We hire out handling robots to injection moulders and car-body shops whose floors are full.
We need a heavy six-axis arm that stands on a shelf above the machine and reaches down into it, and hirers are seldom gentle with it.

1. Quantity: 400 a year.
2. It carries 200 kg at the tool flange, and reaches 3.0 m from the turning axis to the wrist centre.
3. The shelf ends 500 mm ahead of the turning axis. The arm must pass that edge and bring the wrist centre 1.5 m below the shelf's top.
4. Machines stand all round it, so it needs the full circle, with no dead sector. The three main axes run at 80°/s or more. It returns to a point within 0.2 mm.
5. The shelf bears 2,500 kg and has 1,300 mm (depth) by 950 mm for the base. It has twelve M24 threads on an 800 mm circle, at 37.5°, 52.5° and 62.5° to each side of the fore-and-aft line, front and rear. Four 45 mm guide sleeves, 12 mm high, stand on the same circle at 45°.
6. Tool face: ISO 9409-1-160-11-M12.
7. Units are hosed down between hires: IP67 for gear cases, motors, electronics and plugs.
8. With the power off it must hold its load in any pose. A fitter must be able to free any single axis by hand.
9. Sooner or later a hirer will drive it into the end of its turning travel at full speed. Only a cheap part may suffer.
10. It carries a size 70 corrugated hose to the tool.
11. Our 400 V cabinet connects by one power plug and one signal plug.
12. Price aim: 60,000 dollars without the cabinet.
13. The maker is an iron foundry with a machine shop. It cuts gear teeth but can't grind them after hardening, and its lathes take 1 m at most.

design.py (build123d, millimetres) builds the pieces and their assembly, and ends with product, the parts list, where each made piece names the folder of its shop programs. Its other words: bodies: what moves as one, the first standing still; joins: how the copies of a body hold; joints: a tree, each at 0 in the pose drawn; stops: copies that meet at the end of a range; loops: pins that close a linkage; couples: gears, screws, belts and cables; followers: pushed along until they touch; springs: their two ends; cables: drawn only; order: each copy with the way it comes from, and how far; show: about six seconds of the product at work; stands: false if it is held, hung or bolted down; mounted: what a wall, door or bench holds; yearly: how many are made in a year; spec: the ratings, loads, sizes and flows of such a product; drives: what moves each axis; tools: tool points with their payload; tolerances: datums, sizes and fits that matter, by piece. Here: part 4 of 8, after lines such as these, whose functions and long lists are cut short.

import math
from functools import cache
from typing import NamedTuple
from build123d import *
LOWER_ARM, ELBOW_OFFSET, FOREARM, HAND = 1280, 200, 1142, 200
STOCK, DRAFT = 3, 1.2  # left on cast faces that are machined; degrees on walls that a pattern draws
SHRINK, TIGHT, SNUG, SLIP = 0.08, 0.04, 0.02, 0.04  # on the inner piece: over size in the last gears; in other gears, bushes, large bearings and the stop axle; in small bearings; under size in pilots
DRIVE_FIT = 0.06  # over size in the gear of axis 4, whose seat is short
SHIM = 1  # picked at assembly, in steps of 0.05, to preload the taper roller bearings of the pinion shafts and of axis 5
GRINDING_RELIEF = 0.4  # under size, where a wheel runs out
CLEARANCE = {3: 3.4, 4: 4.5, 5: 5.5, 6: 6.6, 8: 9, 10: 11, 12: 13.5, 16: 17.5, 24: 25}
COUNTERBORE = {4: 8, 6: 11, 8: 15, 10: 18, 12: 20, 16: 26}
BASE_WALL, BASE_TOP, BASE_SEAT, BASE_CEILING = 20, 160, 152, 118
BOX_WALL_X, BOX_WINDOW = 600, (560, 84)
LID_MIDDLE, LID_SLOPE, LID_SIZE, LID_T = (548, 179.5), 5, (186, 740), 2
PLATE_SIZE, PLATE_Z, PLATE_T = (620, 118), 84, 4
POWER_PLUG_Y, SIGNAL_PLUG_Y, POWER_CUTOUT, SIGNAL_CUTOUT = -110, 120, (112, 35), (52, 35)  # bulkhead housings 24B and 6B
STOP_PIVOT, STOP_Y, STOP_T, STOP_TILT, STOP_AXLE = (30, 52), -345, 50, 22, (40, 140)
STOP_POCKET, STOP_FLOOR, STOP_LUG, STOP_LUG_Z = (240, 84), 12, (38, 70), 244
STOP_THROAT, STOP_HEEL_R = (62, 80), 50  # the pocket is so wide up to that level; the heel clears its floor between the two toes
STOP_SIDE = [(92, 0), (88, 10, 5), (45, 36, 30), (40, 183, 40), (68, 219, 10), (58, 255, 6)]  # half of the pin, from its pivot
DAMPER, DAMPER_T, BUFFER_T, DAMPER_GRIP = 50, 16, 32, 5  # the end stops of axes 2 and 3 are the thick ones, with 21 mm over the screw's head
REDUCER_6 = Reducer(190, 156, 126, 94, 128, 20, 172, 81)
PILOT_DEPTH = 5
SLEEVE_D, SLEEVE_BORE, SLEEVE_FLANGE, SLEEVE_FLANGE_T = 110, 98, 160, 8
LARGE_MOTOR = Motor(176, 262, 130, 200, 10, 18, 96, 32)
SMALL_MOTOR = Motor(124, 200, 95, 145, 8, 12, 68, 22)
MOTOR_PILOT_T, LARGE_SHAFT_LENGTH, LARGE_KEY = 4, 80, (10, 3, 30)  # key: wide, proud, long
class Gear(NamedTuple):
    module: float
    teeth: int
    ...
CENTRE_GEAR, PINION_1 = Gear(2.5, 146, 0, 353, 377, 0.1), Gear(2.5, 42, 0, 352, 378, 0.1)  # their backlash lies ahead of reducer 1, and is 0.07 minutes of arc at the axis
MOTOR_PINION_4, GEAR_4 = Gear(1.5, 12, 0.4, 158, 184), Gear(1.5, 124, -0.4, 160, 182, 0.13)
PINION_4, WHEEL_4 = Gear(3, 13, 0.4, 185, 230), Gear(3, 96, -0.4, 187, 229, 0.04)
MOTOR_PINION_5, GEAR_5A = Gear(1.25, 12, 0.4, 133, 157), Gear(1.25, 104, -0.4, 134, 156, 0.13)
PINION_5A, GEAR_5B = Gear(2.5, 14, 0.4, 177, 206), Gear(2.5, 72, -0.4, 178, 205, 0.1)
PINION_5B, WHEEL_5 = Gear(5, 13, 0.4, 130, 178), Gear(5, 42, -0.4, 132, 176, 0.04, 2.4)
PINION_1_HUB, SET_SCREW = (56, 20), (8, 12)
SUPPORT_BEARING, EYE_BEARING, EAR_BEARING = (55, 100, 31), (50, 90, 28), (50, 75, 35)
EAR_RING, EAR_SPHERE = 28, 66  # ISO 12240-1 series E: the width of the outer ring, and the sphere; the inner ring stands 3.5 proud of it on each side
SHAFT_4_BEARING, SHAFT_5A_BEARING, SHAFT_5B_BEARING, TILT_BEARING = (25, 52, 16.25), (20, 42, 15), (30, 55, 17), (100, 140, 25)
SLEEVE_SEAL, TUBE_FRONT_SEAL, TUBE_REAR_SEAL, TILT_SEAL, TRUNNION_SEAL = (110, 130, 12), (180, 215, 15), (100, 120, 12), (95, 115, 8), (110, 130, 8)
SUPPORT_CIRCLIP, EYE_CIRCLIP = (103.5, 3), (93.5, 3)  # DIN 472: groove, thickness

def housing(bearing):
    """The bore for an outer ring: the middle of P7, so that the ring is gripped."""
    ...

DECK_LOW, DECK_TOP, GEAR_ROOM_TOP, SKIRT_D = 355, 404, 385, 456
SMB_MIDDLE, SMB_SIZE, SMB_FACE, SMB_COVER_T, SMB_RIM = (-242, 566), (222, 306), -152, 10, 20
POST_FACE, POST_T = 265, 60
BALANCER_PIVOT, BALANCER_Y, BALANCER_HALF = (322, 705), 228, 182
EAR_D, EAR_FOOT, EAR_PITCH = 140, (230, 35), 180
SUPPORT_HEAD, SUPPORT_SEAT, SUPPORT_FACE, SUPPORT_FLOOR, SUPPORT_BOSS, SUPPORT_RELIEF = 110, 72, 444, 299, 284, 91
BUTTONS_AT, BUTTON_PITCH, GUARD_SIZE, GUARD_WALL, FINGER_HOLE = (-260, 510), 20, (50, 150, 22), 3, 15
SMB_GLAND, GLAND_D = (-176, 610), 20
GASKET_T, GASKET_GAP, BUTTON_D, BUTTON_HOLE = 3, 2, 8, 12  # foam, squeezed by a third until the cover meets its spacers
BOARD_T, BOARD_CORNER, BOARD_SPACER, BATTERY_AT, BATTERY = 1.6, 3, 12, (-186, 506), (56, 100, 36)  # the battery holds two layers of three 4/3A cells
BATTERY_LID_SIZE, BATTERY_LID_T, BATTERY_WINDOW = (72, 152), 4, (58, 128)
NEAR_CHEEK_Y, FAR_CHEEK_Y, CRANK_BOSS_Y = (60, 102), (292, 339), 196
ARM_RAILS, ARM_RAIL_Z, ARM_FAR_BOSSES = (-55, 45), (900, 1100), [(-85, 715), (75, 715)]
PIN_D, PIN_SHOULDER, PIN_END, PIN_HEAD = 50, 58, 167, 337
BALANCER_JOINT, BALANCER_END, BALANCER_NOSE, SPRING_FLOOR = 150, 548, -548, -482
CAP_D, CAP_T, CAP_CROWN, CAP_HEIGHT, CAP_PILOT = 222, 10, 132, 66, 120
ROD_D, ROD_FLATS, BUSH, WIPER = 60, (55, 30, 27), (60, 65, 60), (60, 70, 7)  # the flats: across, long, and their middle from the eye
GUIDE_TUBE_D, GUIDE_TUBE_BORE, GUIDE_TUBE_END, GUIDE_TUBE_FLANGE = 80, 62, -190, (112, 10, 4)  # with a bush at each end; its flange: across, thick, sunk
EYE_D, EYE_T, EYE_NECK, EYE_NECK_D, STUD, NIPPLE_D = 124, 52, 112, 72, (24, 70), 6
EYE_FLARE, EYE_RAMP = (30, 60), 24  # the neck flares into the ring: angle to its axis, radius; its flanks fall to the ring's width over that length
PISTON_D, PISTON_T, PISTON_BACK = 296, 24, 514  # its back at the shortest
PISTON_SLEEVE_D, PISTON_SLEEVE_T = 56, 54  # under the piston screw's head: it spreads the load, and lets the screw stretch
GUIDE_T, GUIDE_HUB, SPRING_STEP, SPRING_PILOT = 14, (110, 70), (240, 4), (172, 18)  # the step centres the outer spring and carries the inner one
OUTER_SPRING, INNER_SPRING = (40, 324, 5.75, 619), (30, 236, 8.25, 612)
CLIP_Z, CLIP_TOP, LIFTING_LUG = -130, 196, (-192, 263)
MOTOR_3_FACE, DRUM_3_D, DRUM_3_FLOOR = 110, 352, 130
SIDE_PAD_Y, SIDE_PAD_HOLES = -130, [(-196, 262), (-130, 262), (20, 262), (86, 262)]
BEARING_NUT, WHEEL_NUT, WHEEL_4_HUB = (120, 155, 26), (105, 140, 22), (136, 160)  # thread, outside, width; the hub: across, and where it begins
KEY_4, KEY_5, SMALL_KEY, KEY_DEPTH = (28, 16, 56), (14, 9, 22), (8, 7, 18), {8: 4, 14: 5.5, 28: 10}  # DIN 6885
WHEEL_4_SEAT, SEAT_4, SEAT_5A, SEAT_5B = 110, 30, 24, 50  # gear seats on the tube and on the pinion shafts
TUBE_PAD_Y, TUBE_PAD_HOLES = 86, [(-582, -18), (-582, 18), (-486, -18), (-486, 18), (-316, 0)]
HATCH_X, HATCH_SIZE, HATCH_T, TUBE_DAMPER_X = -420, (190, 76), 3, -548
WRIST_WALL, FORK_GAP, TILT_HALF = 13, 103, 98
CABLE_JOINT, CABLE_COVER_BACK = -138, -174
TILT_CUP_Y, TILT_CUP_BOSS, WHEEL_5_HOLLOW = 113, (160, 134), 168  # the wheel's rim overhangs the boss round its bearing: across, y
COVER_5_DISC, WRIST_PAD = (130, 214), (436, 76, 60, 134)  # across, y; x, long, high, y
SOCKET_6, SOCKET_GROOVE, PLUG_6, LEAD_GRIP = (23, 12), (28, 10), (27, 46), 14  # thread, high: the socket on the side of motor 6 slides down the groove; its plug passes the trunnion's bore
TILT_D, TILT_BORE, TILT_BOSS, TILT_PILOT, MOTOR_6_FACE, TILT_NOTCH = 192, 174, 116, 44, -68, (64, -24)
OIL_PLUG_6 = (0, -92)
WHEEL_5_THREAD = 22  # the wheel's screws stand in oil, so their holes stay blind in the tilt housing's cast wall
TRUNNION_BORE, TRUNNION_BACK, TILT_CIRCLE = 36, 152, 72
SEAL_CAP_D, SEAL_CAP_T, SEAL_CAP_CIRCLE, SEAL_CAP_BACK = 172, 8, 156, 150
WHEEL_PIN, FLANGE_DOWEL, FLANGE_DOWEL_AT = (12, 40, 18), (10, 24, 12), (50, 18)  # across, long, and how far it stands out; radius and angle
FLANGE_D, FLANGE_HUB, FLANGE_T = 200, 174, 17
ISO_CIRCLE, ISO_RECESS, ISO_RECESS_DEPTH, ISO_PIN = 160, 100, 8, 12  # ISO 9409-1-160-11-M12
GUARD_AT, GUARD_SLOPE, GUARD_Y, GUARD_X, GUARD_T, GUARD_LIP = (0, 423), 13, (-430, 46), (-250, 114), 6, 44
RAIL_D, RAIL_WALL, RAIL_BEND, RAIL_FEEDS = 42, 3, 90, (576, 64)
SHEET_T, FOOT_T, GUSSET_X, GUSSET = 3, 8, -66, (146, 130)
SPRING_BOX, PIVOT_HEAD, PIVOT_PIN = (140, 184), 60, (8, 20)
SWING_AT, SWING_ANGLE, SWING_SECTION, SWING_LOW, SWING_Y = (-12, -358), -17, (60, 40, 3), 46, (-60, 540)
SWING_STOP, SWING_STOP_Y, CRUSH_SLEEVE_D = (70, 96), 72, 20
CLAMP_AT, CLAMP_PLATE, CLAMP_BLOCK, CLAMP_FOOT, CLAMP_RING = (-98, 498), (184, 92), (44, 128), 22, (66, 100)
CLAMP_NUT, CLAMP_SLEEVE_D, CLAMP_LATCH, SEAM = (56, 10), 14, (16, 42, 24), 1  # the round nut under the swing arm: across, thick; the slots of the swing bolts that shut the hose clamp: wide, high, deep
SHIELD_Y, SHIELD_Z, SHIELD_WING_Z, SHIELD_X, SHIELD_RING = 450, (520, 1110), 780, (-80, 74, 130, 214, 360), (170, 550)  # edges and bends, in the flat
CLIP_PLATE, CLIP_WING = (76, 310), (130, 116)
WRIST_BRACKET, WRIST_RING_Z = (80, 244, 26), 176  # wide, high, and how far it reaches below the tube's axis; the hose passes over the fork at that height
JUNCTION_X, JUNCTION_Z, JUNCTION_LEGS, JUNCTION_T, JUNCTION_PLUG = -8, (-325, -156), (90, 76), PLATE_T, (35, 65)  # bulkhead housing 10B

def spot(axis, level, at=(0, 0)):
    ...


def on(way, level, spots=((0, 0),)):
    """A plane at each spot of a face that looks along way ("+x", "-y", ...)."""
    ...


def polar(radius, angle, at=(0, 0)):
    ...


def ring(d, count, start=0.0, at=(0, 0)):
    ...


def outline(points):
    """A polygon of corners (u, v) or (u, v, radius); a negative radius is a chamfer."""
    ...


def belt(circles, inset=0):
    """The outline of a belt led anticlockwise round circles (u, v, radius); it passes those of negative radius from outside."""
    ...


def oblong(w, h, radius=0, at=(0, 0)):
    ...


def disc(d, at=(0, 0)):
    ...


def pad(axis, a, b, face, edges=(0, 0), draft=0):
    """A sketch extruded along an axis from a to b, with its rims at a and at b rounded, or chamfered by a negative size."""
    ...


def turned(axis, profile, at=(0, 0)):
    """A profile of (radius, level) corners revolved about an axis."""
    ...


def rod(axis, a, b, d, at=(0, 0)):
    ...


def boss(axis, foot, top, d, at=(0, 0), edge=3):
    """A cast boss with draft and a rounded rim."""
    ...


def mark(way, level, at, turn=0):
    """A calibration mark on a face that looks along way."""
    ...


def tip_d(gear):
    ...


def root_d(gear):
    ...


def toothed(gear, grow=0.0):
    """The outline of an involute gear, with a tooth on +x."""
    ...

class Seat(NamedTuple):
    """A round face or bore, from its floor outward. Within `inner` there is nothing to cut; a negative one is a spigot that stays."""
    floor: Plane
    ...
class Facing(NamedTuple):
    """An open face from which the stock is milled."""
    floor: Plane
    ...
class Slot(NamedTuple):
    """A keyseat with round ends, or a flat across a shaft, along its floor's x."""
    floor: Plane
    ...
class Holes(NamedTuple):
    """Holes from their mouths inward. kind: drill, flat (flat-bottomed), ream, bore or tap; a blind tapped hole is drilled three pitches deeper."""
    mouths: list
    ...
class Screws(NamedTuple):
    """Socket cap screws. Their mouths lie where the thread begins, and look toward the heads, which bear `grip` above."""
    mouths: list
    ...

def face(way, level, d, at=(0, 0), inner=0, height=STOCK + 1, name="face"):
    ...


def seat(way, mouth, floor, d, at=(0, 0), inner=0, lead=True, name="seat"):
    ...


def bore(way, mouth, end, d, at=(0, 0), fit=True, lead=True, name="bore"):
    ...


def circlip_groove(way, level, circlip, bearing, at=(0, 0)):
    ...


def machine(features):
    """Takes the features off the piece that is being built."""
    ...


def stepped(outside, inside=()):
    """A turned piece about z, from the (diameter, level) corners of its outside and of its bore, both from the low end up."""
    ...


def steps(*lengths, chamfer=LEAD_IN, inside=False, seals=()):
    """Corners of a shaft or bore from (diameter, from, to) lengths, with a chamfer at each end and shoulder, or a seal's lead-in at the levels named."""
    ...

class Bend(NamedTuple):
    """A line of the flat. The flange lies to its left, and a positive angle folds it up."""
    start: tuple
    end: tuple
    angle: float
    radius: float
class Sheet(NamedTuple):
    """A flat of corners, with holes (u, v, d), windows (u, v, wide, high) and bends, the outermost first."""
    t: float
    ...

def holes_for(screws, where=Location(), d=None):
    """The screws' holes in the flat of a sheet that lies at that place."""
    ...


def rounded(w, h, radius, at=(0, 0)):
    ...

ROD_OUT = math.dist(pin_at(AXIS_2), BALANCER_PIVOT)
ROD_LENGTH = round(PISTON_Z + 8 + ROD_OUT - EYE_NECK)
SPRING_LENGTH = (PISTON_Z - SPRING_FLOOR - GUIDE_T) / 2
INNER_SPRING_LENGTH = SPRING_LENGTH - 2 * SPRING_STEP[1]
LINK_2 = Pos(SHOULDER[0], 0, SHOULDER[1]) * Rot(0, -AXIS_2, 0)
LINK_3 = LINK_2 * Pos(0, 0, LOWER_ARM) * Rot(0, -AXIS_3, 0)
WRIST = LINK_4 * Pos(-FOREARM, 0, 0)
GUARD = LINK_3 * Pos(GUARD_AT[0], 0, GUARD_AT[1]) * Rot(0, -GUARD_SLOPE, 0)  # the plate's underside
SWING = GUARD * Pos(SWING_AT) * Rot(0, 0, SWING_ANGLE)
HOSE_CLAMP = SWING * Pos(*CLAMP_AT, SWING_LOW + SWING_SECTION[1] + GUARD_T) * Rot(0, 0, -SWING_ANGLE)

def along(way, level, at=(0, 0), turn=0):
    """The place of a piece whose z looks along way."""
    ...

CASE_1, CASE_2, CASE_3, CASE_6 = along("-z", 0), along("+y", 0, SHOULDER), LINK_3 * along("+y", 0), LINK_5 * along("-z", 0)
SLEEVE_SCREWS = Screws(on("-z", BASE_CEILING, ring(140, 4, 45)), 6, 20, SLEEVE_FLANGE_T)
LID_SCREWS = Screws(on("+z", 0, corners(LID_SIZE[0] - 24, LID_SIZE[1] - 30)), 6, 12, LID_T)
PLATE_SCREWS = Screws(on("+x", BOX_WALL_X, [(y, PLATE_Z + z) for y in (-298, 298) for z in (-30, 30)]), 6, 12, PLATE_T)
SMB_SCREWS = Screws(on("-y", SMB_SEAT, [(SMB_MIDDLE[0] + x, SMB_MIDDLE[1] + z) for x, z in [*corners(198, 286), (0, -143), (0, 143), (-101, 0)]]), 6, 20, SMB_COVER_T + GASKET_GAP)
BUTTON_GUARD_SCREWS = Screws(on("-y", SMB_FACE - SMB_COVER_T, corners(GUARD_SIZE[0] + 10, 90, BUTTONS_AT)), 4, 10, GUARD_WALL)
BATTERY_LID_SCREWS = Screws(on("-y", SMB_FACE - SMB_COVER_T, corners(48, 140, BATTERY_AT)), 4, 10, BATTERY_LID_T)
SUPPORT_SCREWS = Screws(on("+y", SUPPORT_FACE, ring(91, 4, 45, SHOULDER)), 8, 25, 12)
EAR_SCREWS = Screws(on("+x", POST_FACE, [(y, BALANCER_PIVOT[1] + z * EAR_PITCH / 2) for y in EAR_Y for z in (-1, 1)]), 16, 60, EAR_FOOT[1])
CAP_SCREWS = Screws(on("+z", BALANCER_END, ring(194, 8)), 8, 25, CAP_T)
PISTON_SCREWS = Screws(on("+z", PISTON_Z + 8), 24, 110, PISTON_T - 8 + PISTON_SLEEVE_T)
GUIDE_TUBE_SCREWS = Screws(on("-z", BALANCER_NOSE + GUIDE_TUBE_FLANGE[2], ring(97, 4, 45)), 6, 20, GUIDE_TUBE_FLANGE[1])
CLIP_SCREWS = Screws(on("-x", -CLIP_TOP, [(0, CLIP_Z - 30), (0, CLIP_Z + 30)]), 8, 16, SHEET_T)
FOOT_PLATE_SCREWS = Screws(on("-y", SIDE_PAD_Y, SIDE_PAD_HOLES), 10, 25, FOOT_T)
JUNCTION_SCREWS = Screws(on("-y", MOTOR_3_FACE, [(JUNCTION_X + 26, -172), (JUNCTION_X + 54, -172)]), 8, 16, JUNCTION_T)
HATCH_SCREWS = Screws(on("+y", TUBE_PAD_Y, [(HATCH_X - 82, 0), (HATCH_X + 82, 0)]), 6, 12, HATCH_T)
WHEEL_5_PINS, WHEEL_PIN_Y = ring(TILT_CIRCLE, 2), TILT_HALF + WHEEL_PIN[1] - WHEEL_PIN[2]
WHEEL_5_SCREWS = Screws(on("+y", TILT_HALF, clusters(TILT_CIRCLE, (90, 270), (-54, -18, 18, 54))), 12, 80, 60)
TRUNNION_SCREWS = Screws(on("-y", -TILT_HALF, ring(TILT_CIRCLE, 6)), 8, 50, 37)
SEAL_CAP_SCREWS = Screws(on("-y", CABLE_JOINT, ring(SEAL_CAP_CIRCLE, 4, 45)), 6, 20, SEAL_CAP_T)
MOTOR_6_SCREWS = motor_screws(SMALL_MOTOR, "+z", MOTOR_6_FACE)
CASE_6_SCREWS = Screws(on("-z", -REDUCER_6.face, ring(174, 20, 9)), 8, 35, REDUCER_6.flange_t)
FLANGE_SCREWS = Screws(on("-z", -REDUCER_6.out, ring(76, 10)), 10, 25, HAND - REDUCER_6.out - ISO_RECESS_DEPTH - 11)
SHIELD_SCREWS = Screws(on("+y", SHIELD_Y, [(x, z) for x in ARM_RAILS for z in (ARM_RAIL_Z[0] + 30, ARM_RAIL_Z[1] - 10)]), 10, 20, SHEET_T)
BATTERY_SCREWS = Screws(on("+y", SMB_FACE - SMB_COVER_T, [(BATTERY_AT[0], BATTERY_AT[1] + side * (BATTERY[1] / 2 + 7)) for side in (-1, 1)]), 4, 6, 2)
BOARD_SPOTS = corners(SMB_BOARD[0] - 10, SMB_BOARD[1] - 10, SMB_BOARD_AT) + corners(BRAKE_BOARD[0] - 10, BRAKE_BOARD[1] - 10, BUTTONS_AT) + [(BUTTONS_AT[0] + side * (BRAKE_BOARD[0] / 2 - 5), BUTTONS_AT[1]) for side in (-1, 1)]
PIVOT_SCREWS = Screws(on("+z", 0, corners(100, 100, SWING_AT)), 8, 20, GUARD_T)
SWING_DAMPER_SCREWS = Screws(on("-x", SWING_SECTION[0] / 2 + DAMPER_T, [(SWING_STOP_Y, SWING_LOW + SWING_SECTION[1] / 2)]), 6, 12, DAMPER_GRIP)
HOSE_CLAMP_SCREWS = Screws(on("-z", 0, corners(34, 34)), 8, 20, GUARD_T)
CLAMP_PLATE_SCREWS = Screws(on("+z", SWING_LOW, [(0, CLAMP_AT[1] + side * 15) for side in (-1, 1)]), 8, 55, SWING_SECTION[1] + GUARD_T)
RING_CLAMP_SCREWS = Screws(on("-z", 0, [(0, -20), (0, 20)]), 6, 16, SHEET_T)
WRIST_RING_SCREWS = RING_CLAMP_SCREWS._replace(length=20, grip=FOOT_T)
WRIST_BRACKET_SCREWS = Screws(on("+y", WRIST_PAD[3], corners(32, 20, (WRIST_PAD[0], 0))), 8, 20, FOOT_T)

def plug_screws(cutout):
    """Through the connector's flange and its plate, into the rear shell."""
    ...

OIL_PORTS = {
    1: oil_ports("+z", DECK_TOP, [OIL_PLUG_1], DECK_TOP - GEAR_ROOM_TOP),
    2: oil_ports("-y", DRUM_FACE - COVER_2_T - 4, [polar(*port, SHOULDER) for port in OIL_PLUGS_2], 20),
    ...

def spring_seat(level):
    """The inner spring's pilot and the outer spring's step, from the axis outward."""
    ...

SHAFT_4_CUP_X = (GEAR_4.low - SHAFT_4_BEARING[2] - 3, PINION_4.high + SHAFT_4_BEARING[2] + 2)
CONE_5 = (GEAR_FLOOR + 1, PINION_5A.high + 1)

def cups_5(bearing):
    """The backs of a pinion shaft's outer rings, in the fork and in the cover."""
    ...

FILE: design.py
@cache
def tilt_housing_blank():
    low, notch = -REDUCER_6.face - STOCK, TILT_NOTCH
    side_view = belt([(0, 0, TILT_BOSS / 2 + 3.5), (-100, -80, 31), (-100, -160, 31), (100, -160, 31), (100, -80, 31)])
    with BuildPart() as housing:
        add(turned("z", [(0, low), (TILT_D / 2, low), (TILT_D / 2, 62), (0, 62)]))
        add(pad("y", 0, 110, side_view, draft=DRAFT).fuse(pad("y", 0, -110, side_view, draft=DRAFT)), mode=Mode.INTERSECT)
        add([boss("y", side * 66, side * (TILT_HALF + STOCK), TILT_BOSS - 2, edge=0) for side in (-1, 1)])
        with BuildPart(mode=Mode.SUBTRACT):
            add(rod("z", MOTOR_6_FACE - 2, 80, TILT_BORE))
            add(pad("z", MOTOR_6_FACE - 5, 90, oblong(200, 132)), mode=Mode.INTERSECT)
        add([rod("z", MOTOR_6_FACE - 4, MOTOR_6_FACE + STOCK, d, at) for d, at in [(126, (0, 0)), *[(22, at) for at in ring(SMALL_MOTOR.circle, 4, 45)]]])
        add(pad("x", -110, 110, outline([(-notch[0], 90), (-notch[0], notch[1] - 14, notch[0] - 4), (notch[0], notch[1] - 14, notch[0] - 4), (notch[0], 90)])), mode=Mode.SUBTRACT)
        add(pad("z", 0, 70, oblong(SOCKET_GROOVE[0], 2 * SOCKET_GROOVE[1], 5, (0, -66))), mode=Mode.SUBTRACT)
        add([boss("x", -84, -TILT_D / 2 - 1, 32, OIL_PLUG_6, 1), mark("-y", -TILT_D / 2, (0, -112), 90)])
    return housing.part


TILT_HOUSING_CUTS = [
    face("-z", -REDUCER_6.face, TILT_D + 4, inner=REDUCER_6.pilot, name="reducer face"),
    seat("-z", -REDUCER_6.face, MOTOR_6_FACE - 20, REDUCER_6.pilot, inner=SMALL_MOTOR.pilot, name="reducer pilot"),
    bore("-z", MOTOR_6_FACE - 20, MOTOR_6_FACE + STOCK + 1, SMALL_MOTOR.pilot, lead=False, name="motor pilot"),
    CASE_6_SCREWS.tapped("reducer screws"),
    face("+z", MOTOR_6_FACE, 130, inner=SMALL_MOTOR.pilot, name="motor face"),
    Holes([mouth.offset(STOCK) for mouth in MOTOR_6_SCREWS.mouths], 26, STOCK, "flat", name="lands of the motor's corners"),
    MOTOR_6_SCREWS.tapped("motor screws", 21),
    *[cut for way, side in (("-y", -1), ("+y", 1)) for cut in (face(way, side * TILT_HALF, TILT_BOSS + 6, inner=TILT_PILOT, name="trunnion face"), bore(way, side * TILT_HALF, side * 64, TILT_PILOT, name="trunnion pilot"))],
    WHEEL_5_SCREWS.tapped("wheel screws")._replace(depth=WHEEL_5_THREAD),
    Holes(on("+y", TILT_HALF, WHEEL_5_PINS), WHEEL_PIN[0], WHEEL_PIN[2] + 1, "ream", name="pin holes"),
    TRUNNION_SCREWS.tapped("trunnion screws"),
    OIL_PORTS[6],
]


def make_tilt_housing():
    with BuildPart() as housing:
        add(tilt_housing_blank())
        machine(TILT_HOUSING_CUTS)
    return housing.part


# ======== Small castings of the balancer
@cache
def balancer_ear_blank():
    """About its bearing; the open side looks along +y."""
    foot, half = POST_FACE - BALANCER_PIVOT[0], POST_T / 2
    with BuildPart() as ear:
        add([pad("y", half, -half, disc(EAR_D), (0, 10), 2), boss("y", 2 - half, -3 - half, 24, edge=2), pad("y", half, -half + 4, oblong(EAR_FOOT[1] + 2 * STOCK + 2, EAR_FOOT[0], 8, (foot + EAR_FOOT[1] / 2 - 1, 0)), (0, 3), 2)])
        add(pad("y", half, -half - 1, oblong(20, 300, 0, (foot - STOCK - 12, 0)), draft=-DRAFT), mode=Mode.SUBTRACT)
    return ear.part


EAR_HOLES = Screws(on("+x", POST_FACE - BALANCER_PIVOT[0], [(0, -EAR_PITCH / 2), (0, EAR_PITCH / 2)]), *EAR_SCREWS[1:])
BALANCER_EAR_CUTS = [
    Facing(on("-x", POST_FACE - BALANCER_PIVOT[0])[0], POST_T + 4, EAR_FOOT[0] + 4, "foot", STOCK + 3),
    *EAR_HOLES.clear(sunk=STOCK + 1),
    seat("+y", POST_T / 2, -EAR_RING / 2, housing(EAR_BEARING), name="bearing seat"),
    Seat(on("+y", -EAR_BEARING[2] / 2 - 2)[0], EAR_SPHERE + 1, (EAR_BEARING[2] - EAR_RING) / 2 + 2, name="relief"),
]


def make_balancer_ear():
    with BuildPart() as ear:
        add(balancer_ear_blank())
        machine(BALANCER_EAR_CUTS)
    return ear.part


@cache
def balancer_cap_blank():
    r = CAP_CROWN / 2
    with BuildPart() as cap:
        add(turned("z", [(0, CAP_HEIGHT - 7), (r - 11, CAP_HEIGHT - 7, 15), (r - 7, -STOCK), (CAP_D / 2, -STOCK), (CAP_D / 2 - 0.5, CAP_T, 3), (r + 1, CAP_T, 5), (r - 3, CAP_HEIGHT, 22), (0, CAP_HEIGHT)]))
    return cap.part


BALANCER_CAP_CUTS = [*CAP_SCREWS.at(Pos(0, 0, -BALANCER_END)).clear(), Facing(on("-z", 0)[0], CAP_D + 4, CAP_D + 4, "joint face")]


def make_balancer_cap():
    with BuildPart() as cap:
        add(balancer_cap_blank())
        machine(BALANCER_CAP_CUTS)
    return cap.part


@cache
def spring_guide_blank():
    """Parts the two packs of springs, and slides on the rod."""
    half = [(0, BUSH[2] / 2 + 1), (35, BUSH[2] / 2 + 1), (36, GUIDE_HUB[1] / 2), (GUIDE_HUB[0] / 2, GUIDE_HUB[1] / 2, -2), (GUIDE_HUB[0] / 2 + 2, GUIDE_T / 2 + SPRING_PILOT[1], -3), *spring_seat(GUIDE_T / 2)[1:], (PISTON_D / 2 - 0.5, GUIDE_T / 2, -2)]
    with BuildPart() as guide:
        add(turned("z", [*half, (PISTON_D / 2, 0), *[(r, -z, *edge) for r, z, *edge in half[::-1]]]))
    return guide.part


SPRING_GUIDE_CUTS = [Holes(on("+z", GUIDE_T / 2 + SPRING_PILOT[1], ring(146, 4, 45)), 9, GUIDE_T + 2 * SPRING_PILOT[1] + 1, through=True, name="air holes"), bore("+z", BUSH[2] / 2 + 1, -BUSH[2] / 2 - 2, BUSH[1], name="bush bore")]


def make_spring_guide():
    with BuildPart() as guide:
        add(spring_guide_blank())
        machine(SPRING_GUIDE_CUTS)
    return guide.part


@cache
def rod_eye_blank():
    """About the crank pin, with its neck along z."""
    half = [(0, EYE_T / 2), (EYE_D / 2 - 1, EYE_T / 2, 5)]
    top, toe, thin = EYE_NECK + STOCK + 1, polar(EYE_D / 2 - 1, EYE_FLARE[0]), EYE_T / 2 - 1
    waist = toe[1] + (toe[0] - EYE_NECK_D / 2) / math.tan(math.radians(EYE_FLARE[0]))
    side = [(thin, 0), (thin, EYE_D / 2, 20), (EYE_NECK_D / 2 + 2, EYE_D / 2 + EYE_RAMP), (EYE_NECK_D / 2 + 2, top + 1)]
    neck = turned("z", [(0, toe[1]), toe, (EYE_NECK_D / 2, waist, EYE_FLARE[1]), (EYE_NECK_D / 2 - 1.5, top), (0, top)])
    neck = neck.intersect(pad("x", -EYE_D, EYE_D, outline([*side, *[(-y, *rest) for y, *rest in side[::-1]]]))).solid()
    with BuildPart() as eye:
        add([turned("y", [*half, (EYE_D / 2, 0), *[(r, -y, *edge) for r, y, *edge in half[::-1]]]), neck])
        add(pad("x", -40, 40, outline([(-40, EYE_NECK + STOCK - 1), (0, EYE_NECK + STOCK), (40, EYE_NECK + STOCK - 1), (0, EYE_NECK + 60)])), mode=Mode.SUBTRACT)
    return eye.part


# The nipple feeds the groove and holes of the bearing's outer ring. It looks up and to the rear, where a grease gun reaches it with the lower arm upright
EYE_NIPPLE = Plane(spot("y", 0, polar(EYE_D / 2, 145)), x_dir=(0, 1, 0), z_dir=spot("y", 0, polar(1, 145)))
ROD_EYE_CUTS = [
    Holes([EYE_NIPPLE], NIPPLE_D, (EYE_D - EYE_BEARING[1]) / 2 + 1, "tap", True, name="grease way"),
    seat("+y", EYE_T / 2, -EYE_BEARING[2] / 2, housing(EYE_BEARING), name="bearing seat"),
    circlip_groove("+y", EYE_BEARING[2] / 2, EYE_CIRCLIP, EYE_BEARING),
    bore("+y", -EYE_BEARING[2] / 2, -EYE_T / 2 - 0.5, EYE_BEARING[1] - 10, fit=False, name="relief"),
    face("+z", EYE_NECK, EYE_NECK_D + 4, name="rod face"),
    Holes(on("+z", EYE_NECK), STUD[0], STUD[1] / 2 + 6, "tap", name="stud"),
]


def make_rod_eye():
    with BuildPart() as eye:
        add(rod_eye_blank())
        machine(ROD_EYE_CUTS)
    return eye.part


ROD_OUTLINE = steps((ROD_D, 0, ROD_LENGTH), seals=[ROD_LENGTH])  # the piston's end leads through wiper and bushes
ROD_CUTS = [
    Holes(on("-z", 0), STUD[0], STUD[1] / 2 + 6, "tap", name="stud"),
    PISTON_SCREWS.at(Pos(0, 0, ROD_OUT - EYE_NECK)).tapped("piston screw"),
    *[Slot(on(way, side * ROD_FLATS[0] / 2, [(0, ROD_FLATS[2])])[0], ROD_D, ROD_FLATS[1], (ROD_D - ROD_FLATS[0]) / 2, "spanner flat") for way, side in (("-y", -1), ("+y", 1))],
]


def make_balancer_rod():
    with BuildPart() as piston_rod:
        add(stepped(ROD_OUTLINE))
        machine(ROD_CUTS)
    return piston_rod.part


def coil(spring, length):
    with BuildPart() as tube:
        with BuildSketch():
            Circle(spring[1] / 2)
            Circle(spring[1] / 2 - spring[0], mode=Mode.SUBTRACT)
        extrude(amount=length)
    return tube.part


def make_outer_spring():
    return coil(OUTER_SPRING, SPRING_LENGTH)


def make_inner_spring():
    return coil(INNER_SPRING, INNER_SPRING_LENGTH)


# ======== Turned pieces and gears, each about z
class Turning(NamedTuple):
    """Corners of the outside and of the bore, milled features, teeth, and a keyway (wide, out to) on +x."""
    outside: list
    inside: list = []
    cuts: list = []
    gear: Gear = None
    keyway: tuple = None


def lathe_piece(t):
    with BuildPart() as piece:
        if t.gear:
            hub = [(root_d(t.gear) - 0.2 if d > tip_d(t.gear) - 3 and t.gear.low <= z <= t.gear.high else d, z) for d, z in t.outside]
            add([stepped([corner for corner, last in zip(hub, [None, *hub]) if corner != last]), pad("z", t.gear.low, t.gear.high, toothed(t.gear))])
        else:
            add(stepped(t.outside))
        removed = [stepped(t.inside)] if t.inside else []
        if t.keyway:
            removed.append(pad("z", t.outside[0][1], t.outside[-1][1], oblong(t.keyway[1], t.keyway[0], 0, (t.keyway[1] / 2, 0))))
        if removed or t.cuts:
            add(removed + [solid for cut in t.cuts for solid in cut.solids()], mode=Mode.SUBTRACT)
    return piece.part


def rim(gear):
    return (tip_d(gear), gear.low, gear.high)

def key_level(gear):
    return (gear.low + gear.high) / 2 + (gear is not GEAR_4)


def key_place(d, gear, key=SMALL_KEY):
    return Pos(d / 2 - KEY_DEPTH[key[0]], 0, key_level(gear)) * Rot(0, 90, 0)


def pinion_shaft(lengths, pinion, d, gear, key=SMALL_KEY):
    return Turning(steps(*lengths, chamfer=0.4), [], [Slot(Plane(key_place(d, gear, key)), key[2], key[0], KEY_DEPTH[key[0]])], pinion)


def keyed_gear(lengths, gear, d, key=SMALL_KEY):
    """A motor's key is given by how far it stands proud."""
    return Turning(steps(*lengths, chamfer=0.4), steps((d, lengths[0][1], lengths[-1][2]), chamfer=0.5, inside=True), [], gear, (key[0], d / 2 + key[1] - KEY_DEPTH.get(key[0], 0) + 0.3))


SLEEVE_LOW, SLEEVE_TOP = BASE_CEILING - SLEEVE_FLANGE_T, DECK_TOP + 4
CONE_4 = (SHAFT_4_CUP_X[0] + SHAFT_4_BEARING[2], SHAFT_4_CUP_X[1] - SHAFT_4_BEARING[2])
CUPS_5A, CUPS_5B = cups_5(SHAFT_5A_BEARING), cups_5(SHAFT_5B_BEARING)
TILT_CONE_Y, SUPPORT_CONE_Y, EYE_FAR_Y = TILT_CUP_Y + TILT_BEARING[2], SUPPORT_FLOOR + SUPPORT_BEARING[2], BALANCER_Y + EYE_BEARING[2] / 2
JOURNAL_4, JOURNAL_5A, JOURNAL_5B = (bearing[0] + SNUG for bearing in (SHAFT_4_BEARING, SHAFT_5A_BEARING, SHAFT_5B_BEARING))
GUIDE_TUBE_SEAT = BALANCER_NOSE + GUIDE_TUBE_FLANGE[2]
GUIDE_TUBE_FRONT, BUSH_Z = GUIDE_TUBE_SEAT - GUIDE_TUBE_FLANGE[1], (GUIDE_TUBE_SEAT, GUIDE_TUBE_END - 2 - BUSH[2])
FLANGE_PILOT = REDUCER_6.out - PILOT_DEPTH
ISO_SPOTS = ring(ISO_CIRCLE, 12)
TO_Y = along("+y", 0).inverse()

CABLE_SLEEVE = Turning(steps((SLEEVE_FLANGE, SLEEVE_LOW, BASE_CEILING), (SLEEVE_D - SLIP, BASE_CEILING, SLEEVE_TOP), seals=[SLEEVE_TOP]), steps((SLEEVE_BORE, SLEEVE_LOW, SLEEVE_TOP), chamfer=2, inside=True), SLEEVE_SCREWS.clear())
# The support bearing's inner ring floats on its shaft: reducer 2 locates the arm. The bearing takes 62 kN at most, half of its static rating
SUPPORT_SHAFT = Turning(steps((SUPPORT_BEARING[0] - SNUG, SUPPORT_FLOOR - 2, SUPPORT_CONE_Y + 2), (SUPPORT_SEAT - SLIP, SUPPORT_CONE_Y + 2, SUPPORT_FACE), (SUPPORT_HEAD, SUPPORT_FACE, SUPPORT_FACE + SUPPORT_SCREWS.grip)), [],
                        [*SUPPORT_SCREWS.at(CASE_2.inverse()).clear(), Holes(on("+z", SUPPORT_FACE + SUPPORT_SCREWS.grip), 16, 24, "tap", name="puller hole")])
CRANK_PIN = Turning(steps((PIN_D - 0.02, PIN_END, EYE_FAR_Y), (PIN_SHOULDER - SLIP, EYE_FAR_Y, PIN_HEAD)), steps((CLEARANCE[16], PIN_END, PIN_HEAD - 18), (COUNTERBORE[16], PIN_HEAD - 18, PIN_HEAD), chamfer=0.5, inside=True))
# The soft stop pin bends from 135 kN at its head, and takes 8 kJ in 18 degrees. At 190 kN, when it has hardened, it puts 570 kN on this axle: 230 MPa of shear and 840 of bending, where the tempered steel yields at 1100
AXLE_OF_STOP = Turning(steps((STOP_AXLE[0] + TIGHT, 0, STOP_AXLE[1])), [], [Holes(on("-z", 0), 16, 20, "tap", name="puller hole")])
PIN_SPACER = Turning(steps((PIN_SHOULDER - 1.4, CRANK_BOSS_Y, EYE_FAR_Y - EYE_BEARING[2]), chamfer=0.3), steps((PIN_D + 0.2, CRANK_BOSS_Y, EYE_FAR_Y - EYE_BEARING[2]), chamfer=0.5, inside=True))
PISTON = Turning(steps((SPRING_PILOT[0], -SPRING_PILOT[1], -SPRING_STEP[1]), (SPRING_STEP[0], -SPRING_STEP[1], 0), (PISTON_D, 0, PISTON_T)), steps((ROD_D + 0.1, -SPRING_PILOT[1], 8), (CLEARANCE[24], 8, PISTON_T), inside=True))
PISTON_SLEEVE = Turning(steps((PISTON_SLEEVE_D, 0, PISTON_SLEEVE_T), chamfer=0.5), steps((CLEARANCE[24], 0, PISTON_SLEEVE_T), chamfer=0.8, inside=True))
GUIDE_TUBE = Turning(steps((GUIDE_TUBE_FLANGE[0], GUIDE_TUBE_FRONT, GUIDE_TUBE_SEAT), (GUIDE_TUBE_D - SLIP, GUIDE_TUBE_SEAT, SPRING_FLOOR + SPRING_PILOT[1] + 2), (GUIDE_TUBE_D - 1, SPRING_FLOOR + SPRING_PILOT[1] + 2, GUIDE_TUBE_END)),
                     steps((WIPER[1], GUIDE_TUBE_FRONT, GUIDE_TUBE_FRONT + WIPER[2]), (BUSH[1], GUIDE_TUBE_FRONT + WIPER[2], BUSH_Z[0] + BUSH[2]), (GUIDE_TUBE_BORE, BUSH_Z[0] + BUSH[2], BUSH_Z[1]), (BUSH[1], BUSH_Z[1], GUIDE_TUBE_END), chamfer=0.5, inside=True),
                     GUIDE_TUBE_SCREWS.clear())
SET_SCREW_MOUTH = on("+y", PINION_1_HUB[0] / 2, [(0, PINION_1.high + PINION_1_HUB[1] / 2)])[0]
PINION_OF_1 = keyed_gear([rim(PINION_1), (PINION_1_HUB[0], PINION_1.high, PINION_1.high + PINION_1_HUB[1])], PINION_1, LARGE_MOTOR.shaft, LARGE_KEY)._replace(
    cuts=[Holes([SET_SCREW_MOUTH], SET_SCREW[0], SET_SCREW[1] + 1, "tap", True, name="set screw")])
# Wheel 4 and the second gear of axis 5 go on hot. Their fits alone hold 4700 and 1950 N m, against peaks of 3600 and 1240
WHEEL_OF_4 = keyed_gear([(*WHEEL_4_HUB, WHEEL_4.low), rim(WHEEL_4)], WHEEL_4, WHEEL_4_SEAT, KEY_4)._replace(cuts=[Holes(on("+z", WHEEL_4.high, ring(190, 2, 90)), 16, 24, "tap", name="puller holes")])
GEAR_OF_4 = keyed_gear([(36, CONE_4[0], GEAR_4.low), rim(GEAR_4), (46, GEAR_4.high, PINION_4.low)], GEAR_4, SEAT_4)
GEAR_OF_5A = keyed_gear([(29, CONE_5[0], CONE_5[0] + 1), (40, CONE_5[0] + 1, GEAR_5A.low), rim(GEAR_5A), (40, GEAR_5A.high, PINION_5A.low)], GEAR_5A, SEAT_5A)
GEAR_OF_5B = keyed_gear([rim(GEAR_5B), (66, GEAR_5B.high, CONE_5[1] - 0.5)], GEAR_5B, SEAT_5B, KEY_5)
SHAFT_OF_4 = pinion_shaft([(JOURNAL_4, SHAFT_4_CUP_X[0], CONE_4[0] + 0.5), (SEAT_4 + DRIVE_FIT, CONE_4[0] + 0.5, PINION_4.low), rim(PINION_4), (32, PINION_4.high, CONE_4[1]), (JOURNAL_4, CONE_4[1], SHAFT_4_CUP_X[1])], PINION_4, SEAT_4, GEAR_4)
SHAFT_OF_5A = pinion_shaft([(JOURNAL_5A, CUPS_5A[0], CONE_5[0]), (SEAT_5A + TIGHT, CONE_5[0], PINION_5A.low), rim(PINION_5A), (24, PINION_5A.high, CONE_5[1]), (JOURNAL_5A, CONE_5[1], CUPS_5A[1])], PINION_5A, SEAT_5A, GEAR_5A)
SHAFT_OF_5B = pinion_shaft([(JOURNAL_5B, CUPS_5B[0], CONE_5[0]), (38, CONE_5[0], PINION_5B.low), rim(PINION_5B), (SEAT_5B + SHRINK, PINION_5B.high, CONE_5[1]), (JOURNAL_5B, CONE_5[1], CUPS_5B[1])], PINION_5B, SEAT_5B, GEAR_5B, KEY_5)
TILT_HUB = [(TILT_PILOT - SLIP, TILT_HALF - 8, TILT_HALF), (TILT_SEAL[0], TILT_HALF, TILT_CUP_Y), (TILT_BEARING[0] + SNUG, TILT_CUP_Y, TILT_CONE_Y)]
# The pilot centres the wheel and the screws clamp it. Then two coiled spring pins are driven through it: tight in both pieces, they yield to what the holes are off
WHEEL_OF_5 = Turning(steps(*TILT_HUB[:2], (TILT_BEARING[0] + SNUG, TILT_CUP_Y, WHEEL_5.low), rim(WHEEL_5), chamfer=0.4, seals=[TILT_HALF]), [],
                     [*WHEEL_5_SCREWS.at(TO_Y).clear(sunk=WHEEL_5.high - TILT_HALF - WHEEL_5_SCREWS.grip), Holes(on("+z", WHEEL_5.high, WHEEL_5_PINS), WHEEL_PIN[0] + 1.5, WHEEL_5.high - WHEEL_PIN_Y, "flat", name="ways for the pins"),
                      Holes(on("-z", TILT_HALF, WHEEL_5_PINS), WHEEL_PIN[0], WHEEL_PIN_Y - TILT_HALF + 1, "ream", True, name="pin holes"),
                      Seat(on("-z", TILT_CONE_Y)[0], WHEEL_5_HOLLOW, TILT_CONE_Y - WHEEL_5.low, GRINDING_RELIEF - TILT_BEARING[0], name="face groove")], WHEEL_5)
TRUNNION = Turning(steps(*TILT_HUB[:2], (TILT_BEARING[0] + SNUG, TILT_CUP_Y, TILT_CONE_Y + SHIM), (TRUNNION_SEAL[0], TILT_CONE_Y + SHIM, TRUNNION_BACK), chamfer=0.5, seals=[TILT_HALF, TRUNNION_BACK]),
                   [*steps((TRUNNION_BORE, TILT_HALF - 8, TRUNNION_BACK), inside=True)[:2], (TRUNNION_BORE, TRUNNION_BACK - 7), (TRUNNION_BORE + 14, TRUNNION_BACK)],
                   TRUNNION_SCREWS.at(along("-y", 0).inverse()).clear(sunk=TRUNNION_BACK - TILT_HALF - TRUNNION_SCREWS.grip))
# The bearing on the cable side runs in grease, between the tilt seal and the seal in this cap
SEAL_CAP = Turning(steps((TILT_BEARING[1] - 0.2, -CABLE_JOINT - 3, -CABLE_JOINT), (SEAL_CAP_D, -CABLE_JOINT, SEAL_CAP_T - CABLE_JOINT), (142, SEAL_CAP_T - CABLE_JOINT, SEAL_CAP_BACK), chamfer=0.5),
                   steps((TRUNNION_SEAL[1], -CABLE_JOINT - 3, SEAL_CAP_BACK - 2), (TRUNNION_SEAL[0] + 8, SEAL_CAP_BACK - 2, SEAL_CAP_BACK), chamfer=0.5, inside=True), SEAL_CAP_SCREWS.at(along("-y", 0).inverse()).clear())
# The pilot centres the flange, so its dowel stands in a radial slot
DOWEL_SLOT_DEPTH = FLANGE_DOWEL[1] - FLANGE_DOWEL[2] + 1
DOWEL_SLOT = Slot(Plane((*polar(*FLANGE_DOWEL_AT), REDUCER_6.out + DOWEL_SLOT_DEPTH), x_dir=(*polar(1, FLANGE_DOWEL_AT[1]), 0), z_dir=(0, 0, -1)), FLANGE_DOWEL[0] + 3, FLANGE_DOWEL[0] + SLIP, DOWEL_SLOT_DEPTH, "dowel slot")
# ISO 9409-1-160-11-M12: eleven M12 and a pin hole of 12 H7 on a circle of 160, and a recess of 100 H7
TOOL_FLANGE = Turning(steps((FLANGE_HUB, FLANGE_PILOT, HAND - FLANGE_T), (FLANGE_D, HAND - FLANGE_T, HAND)),
                      steps((REDUCER_6.carrier, FLANGE_PILOT, REDUCER_6.out), (24, REDUCER_6.out, HAND - ISO_RECESS_DEPTH), (ISO_RECESS, HAND - ISO_RECESS_DEPTH, HAND), chamfer=0.5, inside=True),
                      [*FLANGE_SCREWS.at(along("-z", 0).inverse()).clear(sunk=11), Holes(on("+z", HAND, ISO_SPOTS[1:]), 12, 18, "tap", name="tool screws"), Holes(on("+z", HAND, ISO_SPOTS[:1]), ISO_PIN, 14, "ream", name="pin hole"),
                       DOWEL_SLOT, Holes(on("+y", FLANGE_D / 2, [(0, HAND - FLANGE_T / 2)]), 4, 2, name="calibration mark"),
                       Holes(on("+z", HAND - ISO_RECESS_DEPTH, ring(42, 2, 90)), 8, HAND - ISO_RECESS_DEPTH - REDUCER_6.out + 1, "tap", True, name="jacking holes")])


def make_cable_sleeve():
    return lathe_piece(CABLE_SLEEVE)


def make_support_shaft():
    return lathe_piece(SUPPORT_SHAFT)


def make_crank_pin():
    return lathe_piece(CRANK_PIN)


def make_pin_spacer():
    return lathe_piece(PIN_SPACER)


def make_piston():
    return lathe_piece(PISTON)


def make_piston_sleeve():
    return lathe_piece(PISTON_SLEEVE)


def make_stop_axle():
    return lathe_piece(AXLE_OF_STOP)


def make_pinion_1():
    return lathe_piece(PINION_OF_1)


def make_guide_tube():
    return lathe_piece(GUIDE_TUBE)


def make_wheel_4():
    return lathe_piece(WHEEL_OF_4)


def make_gear_4():
    return lathe_piece(GEAR_OF_4)


def make_pinion_shaft_4():
    return lathe_piece(SHAFT_OF_4)


def make_gear_5a():
    return lathe_piece(GEAR_OF_5A)


def make_pinion_shaft_5a():
    return lathe_piece(SHAFT_OF_5A)


def make_gear_5b():
    return lathe_piece(GEAR_OF_5B)


def make_pinion_shaft_5b():
    return lathe_piece(SHAFT_OF_5B)


def make_wheel_5():
    return lathe_piece(WHEEL_OF_5)


def make_trunnion():
    return lathe_piece(TRUNNION)


def make_seal_cap():
    return lathe_piece(SEAL_CAP)


def make_tool_flange():
    return lathe_piece(TOOL_FLANGE)


# ======== Pieces of sheet and plate, each drawn on its flat
def sheet_piece(sheet, cuts=()):
    with BuildPart() as piece:
        add(sheet.solid())
        if cuts:
            machine(cuts)
    return piece.part


STOP_PIN_AT = Pos(STOP_PIVOT[0], STOP_Y, STOP_PIVOT[1]) * Rot(0, STOP_TILT, 0) * along("-y", STOP_T / 2)
STOP_HEEL = (STOP_PIVOT[1] - STOP_FLOOR) / math.cos(math.radians(STOP_TILT))
STOP_TOE = (STOP_SIDE[0][0], STOP_SIDE[0][0] * math.tan(math.radians(STOP_TILT)) - STOP_HEEL, 3)
STOP_PIN = Sheet(STOP_T, [(0, -STOP_HEEL, STOP_HEEL_R), STOP_TOE, *STOP_SIDE[1:], *[(-u, v, r) for u, v, r in [*STOP_SIDE[:0:-1], STOP_TOE]]])
STOP_PIN_CUTS = [Holes(on("+z", STOP_T), STOP_AXLE[0] + 0.5, STOP_T + 1, through=True, name="axle hole")]

BOX_LID = Sheet(LID_T, rounded(*LID_SIZE, 12), holes_for(LID_SCREWS))

PLATE_AT = along("+x", BOX_WALL_X, (0, PLATE_Z))
PLUGS = [(Pos(POWER_PLUG_Y, 0, PLATE_T), POWER_CUTOUT), (Pos(SIGNAL_PLUG_Y, 0, PLATE_T), SIGNAL_CUTOUT)]
CONNECTOR_PLATE = Sheet(PLATE_T, rounded(*PLATE_SIZE, 10), holes_for(PLATE_SCREWS, PLATE_AT) + [hole for at, cutout in PLUGS for hole in holes_for(plug_screws(cutout).at(at))], [(at.position.X, 0, *cutout) for at, cutout in PLUGS])

SMB_COVER_AT = along("-y", SMB_FACE)
BUTTON_SPOTS = [(BUTTONS_AT[0], BUTTONS_AT[1] + (2.5 - k) * BUTTON_PITCH) for k in range(6)]
SMB_COVER = Sheet(SMB_COVER_T, rounded(*SMB_SIZE, 14, SMB_MIDDLE), [(*at, BUTTON_HOLE) for at in BUTTON_SPOTS], [(*BATTERY_AT, *BATTERY_WINDOW)])
SMB_COVER_CUTS = [
    *SMB_SCREWS.at(SMB_COVER_AT.inverse()).clear(),
    BUTTON_GUARD_SCREWS.at(SMB_COVER_AT.inverse()).tapped("guard screws", SMB_COVER_T + 1),
    Holes(on("+z", SMB_COVER_T, [SMB_GLAND]), GLAND_D, SMB_COVER_T + 1, "tap", True, 1.5, "gland M20 x 1.5"),
    BATTERY_LID_SCREWS.at(SMB_COVER_AT.inverse()).tapped("lid screws", SMB_COVER_T + 1),
    Holes(on("-z", 0, BOARD_SPOTS), 3, 6, "tap", name="board spacers"),
]

BATTERY_LID_AT = along("-y", SMB_FACE - SMB_COVER_T)
BATTERY_LID = Sheet(BATTERY_LID_T, rounded(*BATTERY_LID_SIZE, 8, BATTERY_AT), holes_for(BATTERY_LID_SCREWS, BATTERY_LID_AT))
BATTERY_LID_CUTS = [BATTERY_SCREWS.at(BATTERY_LID_AT.inverse()).tapped("battery screws", BATTERY_LID_T + 1)]

SMB_GASKET = Sheet(GASKET_T, SMB_COVER.corners, holes_for(SMB_SCREWS, SMB_COVER_AT, 12.5), [(*SMB_MIDDLE, SMB_SIZE[0] - 2 * SMB_RIM, SMB_SIZE[1] - 2 * SMB_RIM)])

HATCH_AT = along("+y", TUBE_PAD_Y, (HATCH_X, 0))
TUBE_HATCH = Sheet(HATCH_T, rounded(*HATCH_SIZE, 32), holes_for(HATCH_SCREWS, HATCH_AT))

GUARD_FRONT = Bend((GUARD_X[0], GUARD_Y[0]), (GUARD_X[0], GUARD_Y[1]), -50, RAIL_D / 2)
GUARD_PLATE = Sheet(GUARD_T, [(GUARD_X[0] - GUARD_LIP + 14, GUARD_Y[0], 4), (GUARD_X[1] + GUARD_LIP, GUARD_Y[0], 8), (GUARD_X[1] + GUARD_LIP, GUARD_Y[1], 8), (GUARD_X[0] - GUARD_LIP + 14, GUARD_Y[1], 4)],
                    [*holes_for(PIVOT_SCREWS), (*SWING_AT, PIVOT_HEAD + 4)], [], [GUARD_FRONT, Bend((GUARD_X[1], GUARD_Y[1]), (GUARD_X[1], GUARD_Y[0]), -90, 8)])
RAIL_AT = GUARD * Pos(GUARD_X[0] + GUARD_PLATE.allowance(GUARD_FRONT) / 2, GUARD_Y[0], -RAIL_D / 2)

FOOT_AT = LINK_3 * along("-y", SIDE_PAD_Y)
GUARD_FOOT = Sheet(FOOT_T, [(-216, 240, 10), (108, 240, 10), *[(x, GUARD_AT[1] + x * math.tan(math.radians(GUARD_SLOPE))) for x in (96, -120)], (-134, 292, 20), (-216, 286, 10)], holes_for(FOOT_PLATE_SCREWS, along("-y", SIDE_PAD_Y)))
GUSSET_AT = GUARD * along("+x", GUSSET_X, (SIDE_PAD_Y - FOOT_T, 0))
GUARD_GUSSET = Sheet(FOOT_T, [(-10, 0), (-GUSSET[0], 0), (-GUSSET[0], -24, 6), (-24, -GUSSET[1], 6), (0, -GUSSET[1]), (0, -10)])
SWING_STOP_AT = along("+x", SWING_SECTION[0] / 2 + DAMPER_T, (SWING_STOP_Y, GUARD_T))
SWING_STOP_TAB = Sheet(FOOT_T, [(-SWING_STOP[0] / 2, 0), (SWING_STOP[0] / 2, 0), (SWING_STOP[0] / 2, SWING_STOP[1], 8), (-SWING_STOP[0] / 2, SWING_STOP[1], 8)])
SWING_STOP_CUTS = [SWING_DAMPER_SCREWS.at(SWING_STOP_AT.inverse()).tapped("damper", FOOT_T + 1)]
CLAMP_PLATE_AT = SWING * Pos(0, CLAMP_AT[1], SWING_LOW + SWING_SECTION[1])
CLAMP_SEAT = Sheet(GUARD_T, rounded(*CLAMP_PLATE, 8, (SWING_SECTION[0] / 2 + 8 - CLAMP_PLATE[0] / 2, 0)), holes_for(HOSE_CLAMP_SCREWS.at(HOSE_CLAMP), CLAMP_PLATE_AT) + holes_for(CLAMP_PLATE_SCREWS.at(SWING), CLAMP_PLATE_AT))
CLAMP_NUT_AT = Pos(0, CLAMP_AT[1], SWING_LOW - CLAMP_NUT[1])
CLAMP_NUT_PLATE = Sheet(CLAMP_NUT[1], rounded(CLAMP_NUT[0], CLAMP_NUT[0], CLAMP_NUT[0] / 2))
CLAMP_NUT_CUTS = [CLAMP_PLATE_SCREWS.at(CLAMP_NUT_AT.inverse()).tapped("plate screws", CLAMP_NUT[1] + 1)]

SHIELD_AT = along("+y", SHIELD_Y)
SHIELD_BENDS = [Bend((SHIELD_X[k], -low), (SHIELD_X[k], -SHIELD_Z[1]), angle, SHEET_T) for k, low, angle in ((3, SHIELD_WING_Z, 30), (2, SHIELD_Z[0], -45), (1, SHIELD_Z[0], 45))]
RING_ON_FLAT = Pos(SHIELD_RING[0], -SHIELD_RING[1], SHEET_T) * Rot(0, 0, 90)
HOSE_SHIELD = Sheet(SHEET_T, [(SHIELD_X[0], -SHIELD_Z[1], 12), (SHIELD_X[4], -SHIELD_Z[1], 20), (SHIELD_X[4], -SHIELD_WING_Z - 70, 20), (SHIELD_X[3] + 20, -SHIELD_WING_Z, 10), (SHIELD_X[3] - 8, -SHIELD_WING_Z, 3), (SHIELD_X[3] - 8, -SHIELD_Z[0], 10),
                              (SHIELD_X[1] - 30, -SHIELD_Z[0], 12), (SHIELD_X[0], -ARM_RAIL_Z[0] + 40, 30)], holes_for(SHIELD_SCREWS, SHIELD_AT) + holes_for(RING_CLAMP_SCREWS.at(RING_ON_FLAT)), [], SHIELD_BENDS)
RING_CLAMP = LINK_2 * SHIELD_AT * HOSE_SHIELD.fold(*SHIELD_BENDS[1:]) * RING_ON_FLAT

WRIST_BRACKET_AT, RING_ON_WRIST = along("+y", WRIST_PAD[3], (WRIST_PAD[0], 0)), along("-y", WRIST_PAD[3], (WRIST_PAD[0], WRIST_RING_Z))
WRIST_PLATE = Sheet(FOOT_T, rounded(*WRIST_BRACKET[:2], 8, (0, WRIST_BRACKET[2] - WRIST_BRACKET[1] / 2)), holes_for(WRIST_BRACKET_SCREWS, WRIST_BRACKET_AT) + holes_for(WRIST_RING_SCREWS.at(RING_ON_WRIST), WRIST_BRACKET_AT))
WRIST_RING = WRIST * RING_ON_WRIST

CLIP_AT = along("-x", -CLIP_TOP, (0, CLIP_Z), 180)

CLIP_HALF = [(CLIP_PLATE[0] / 2 - 8, -CLIP_PLATE[1] / 2 - 40, 8), (CLIP_PLATE[0] / 2 - 8, CLIP_PLATE[1] / 2 - 40 - CLIP_WING[0], 3), (CLIP_PLATE[0] / 2 + CLIP_WING[1], CLIP_PLATE[1] / 2 - 40 - CLIP_WING[0], 8), (CLIP_PLATE[0] / 2 + CLIP_WING[1], CLIP_PLATE[1] / 2 - 40, 8)]
CLIP_LINES = [(CLIP_PLATE[0] / 2, CLIP_HALF[k][1]) for k in (3, 2)]
CABLE_BRACKET = Sheet(SHEET_T, CLIP_HALF + [(-u, v, r) for u, v, r in CLIP_HALF[::-1]], holes_for(CLIP_SCREWS, CLIP_AT), [(side * (CLIP_PLATE[0] / 2 + 70), CLIP_HALF[3][1] - v, 30, 14) for side in (-1, 1) for v in (36, 94)],
                      [Bend(*CLIP_LINES, -24, SHEET_T), Bend(*[(-u, v) for u, v in CLIP_LINES[::-1]], -24, SHEET_T)])

JUNCTION_AT = along("-y", MOTOR_3_FACE)
JUNCTION_BEND = Bend((JUNCTION_X, JUNCTION_Z[0]), (JUNCTION_X, JUNCTION_Z[1]), 90, JUNCTION_T)
JUNCTION_ON_FLAT = Pos(JUNCTION_X - 50, sum(JUNCTION_Z) / 2, 0) * Rot(180, 0, 90)
JUNCTION_BRACKET = Sheet(JUNCTION_T, rounded(sum(JUNCTION_LEGS), JUNCTION_Z[1] - JUNCTION_Z[0], 8, (JUNCTION_X + (JUNCTION_LEGS[1] - JUNCTION_LEGS[0]) / 2, sum(JUNCTION_Z) / 2)),
                         holes_for(JUNCTION_SCREWS, JUNCTION_AT) + holes_for(plug_screws(JUNCTION_PLUG[::-1]).at(JUNCTION_ON_FLAT)), [(*tuple(JUNCTION_ON_FLAT.position)[:2], *JUNCTION_PLUG)], [JUNCTION_BEND])
JUNCTION_PLUG_ON = JUNCTION_BRACKET.fold(JUNCTION_BEND) * JUNCTION_ON_FLAT
JUNCTION = LINK_3 * JUNCTION_AT * JUNCTION_PLUG_ON
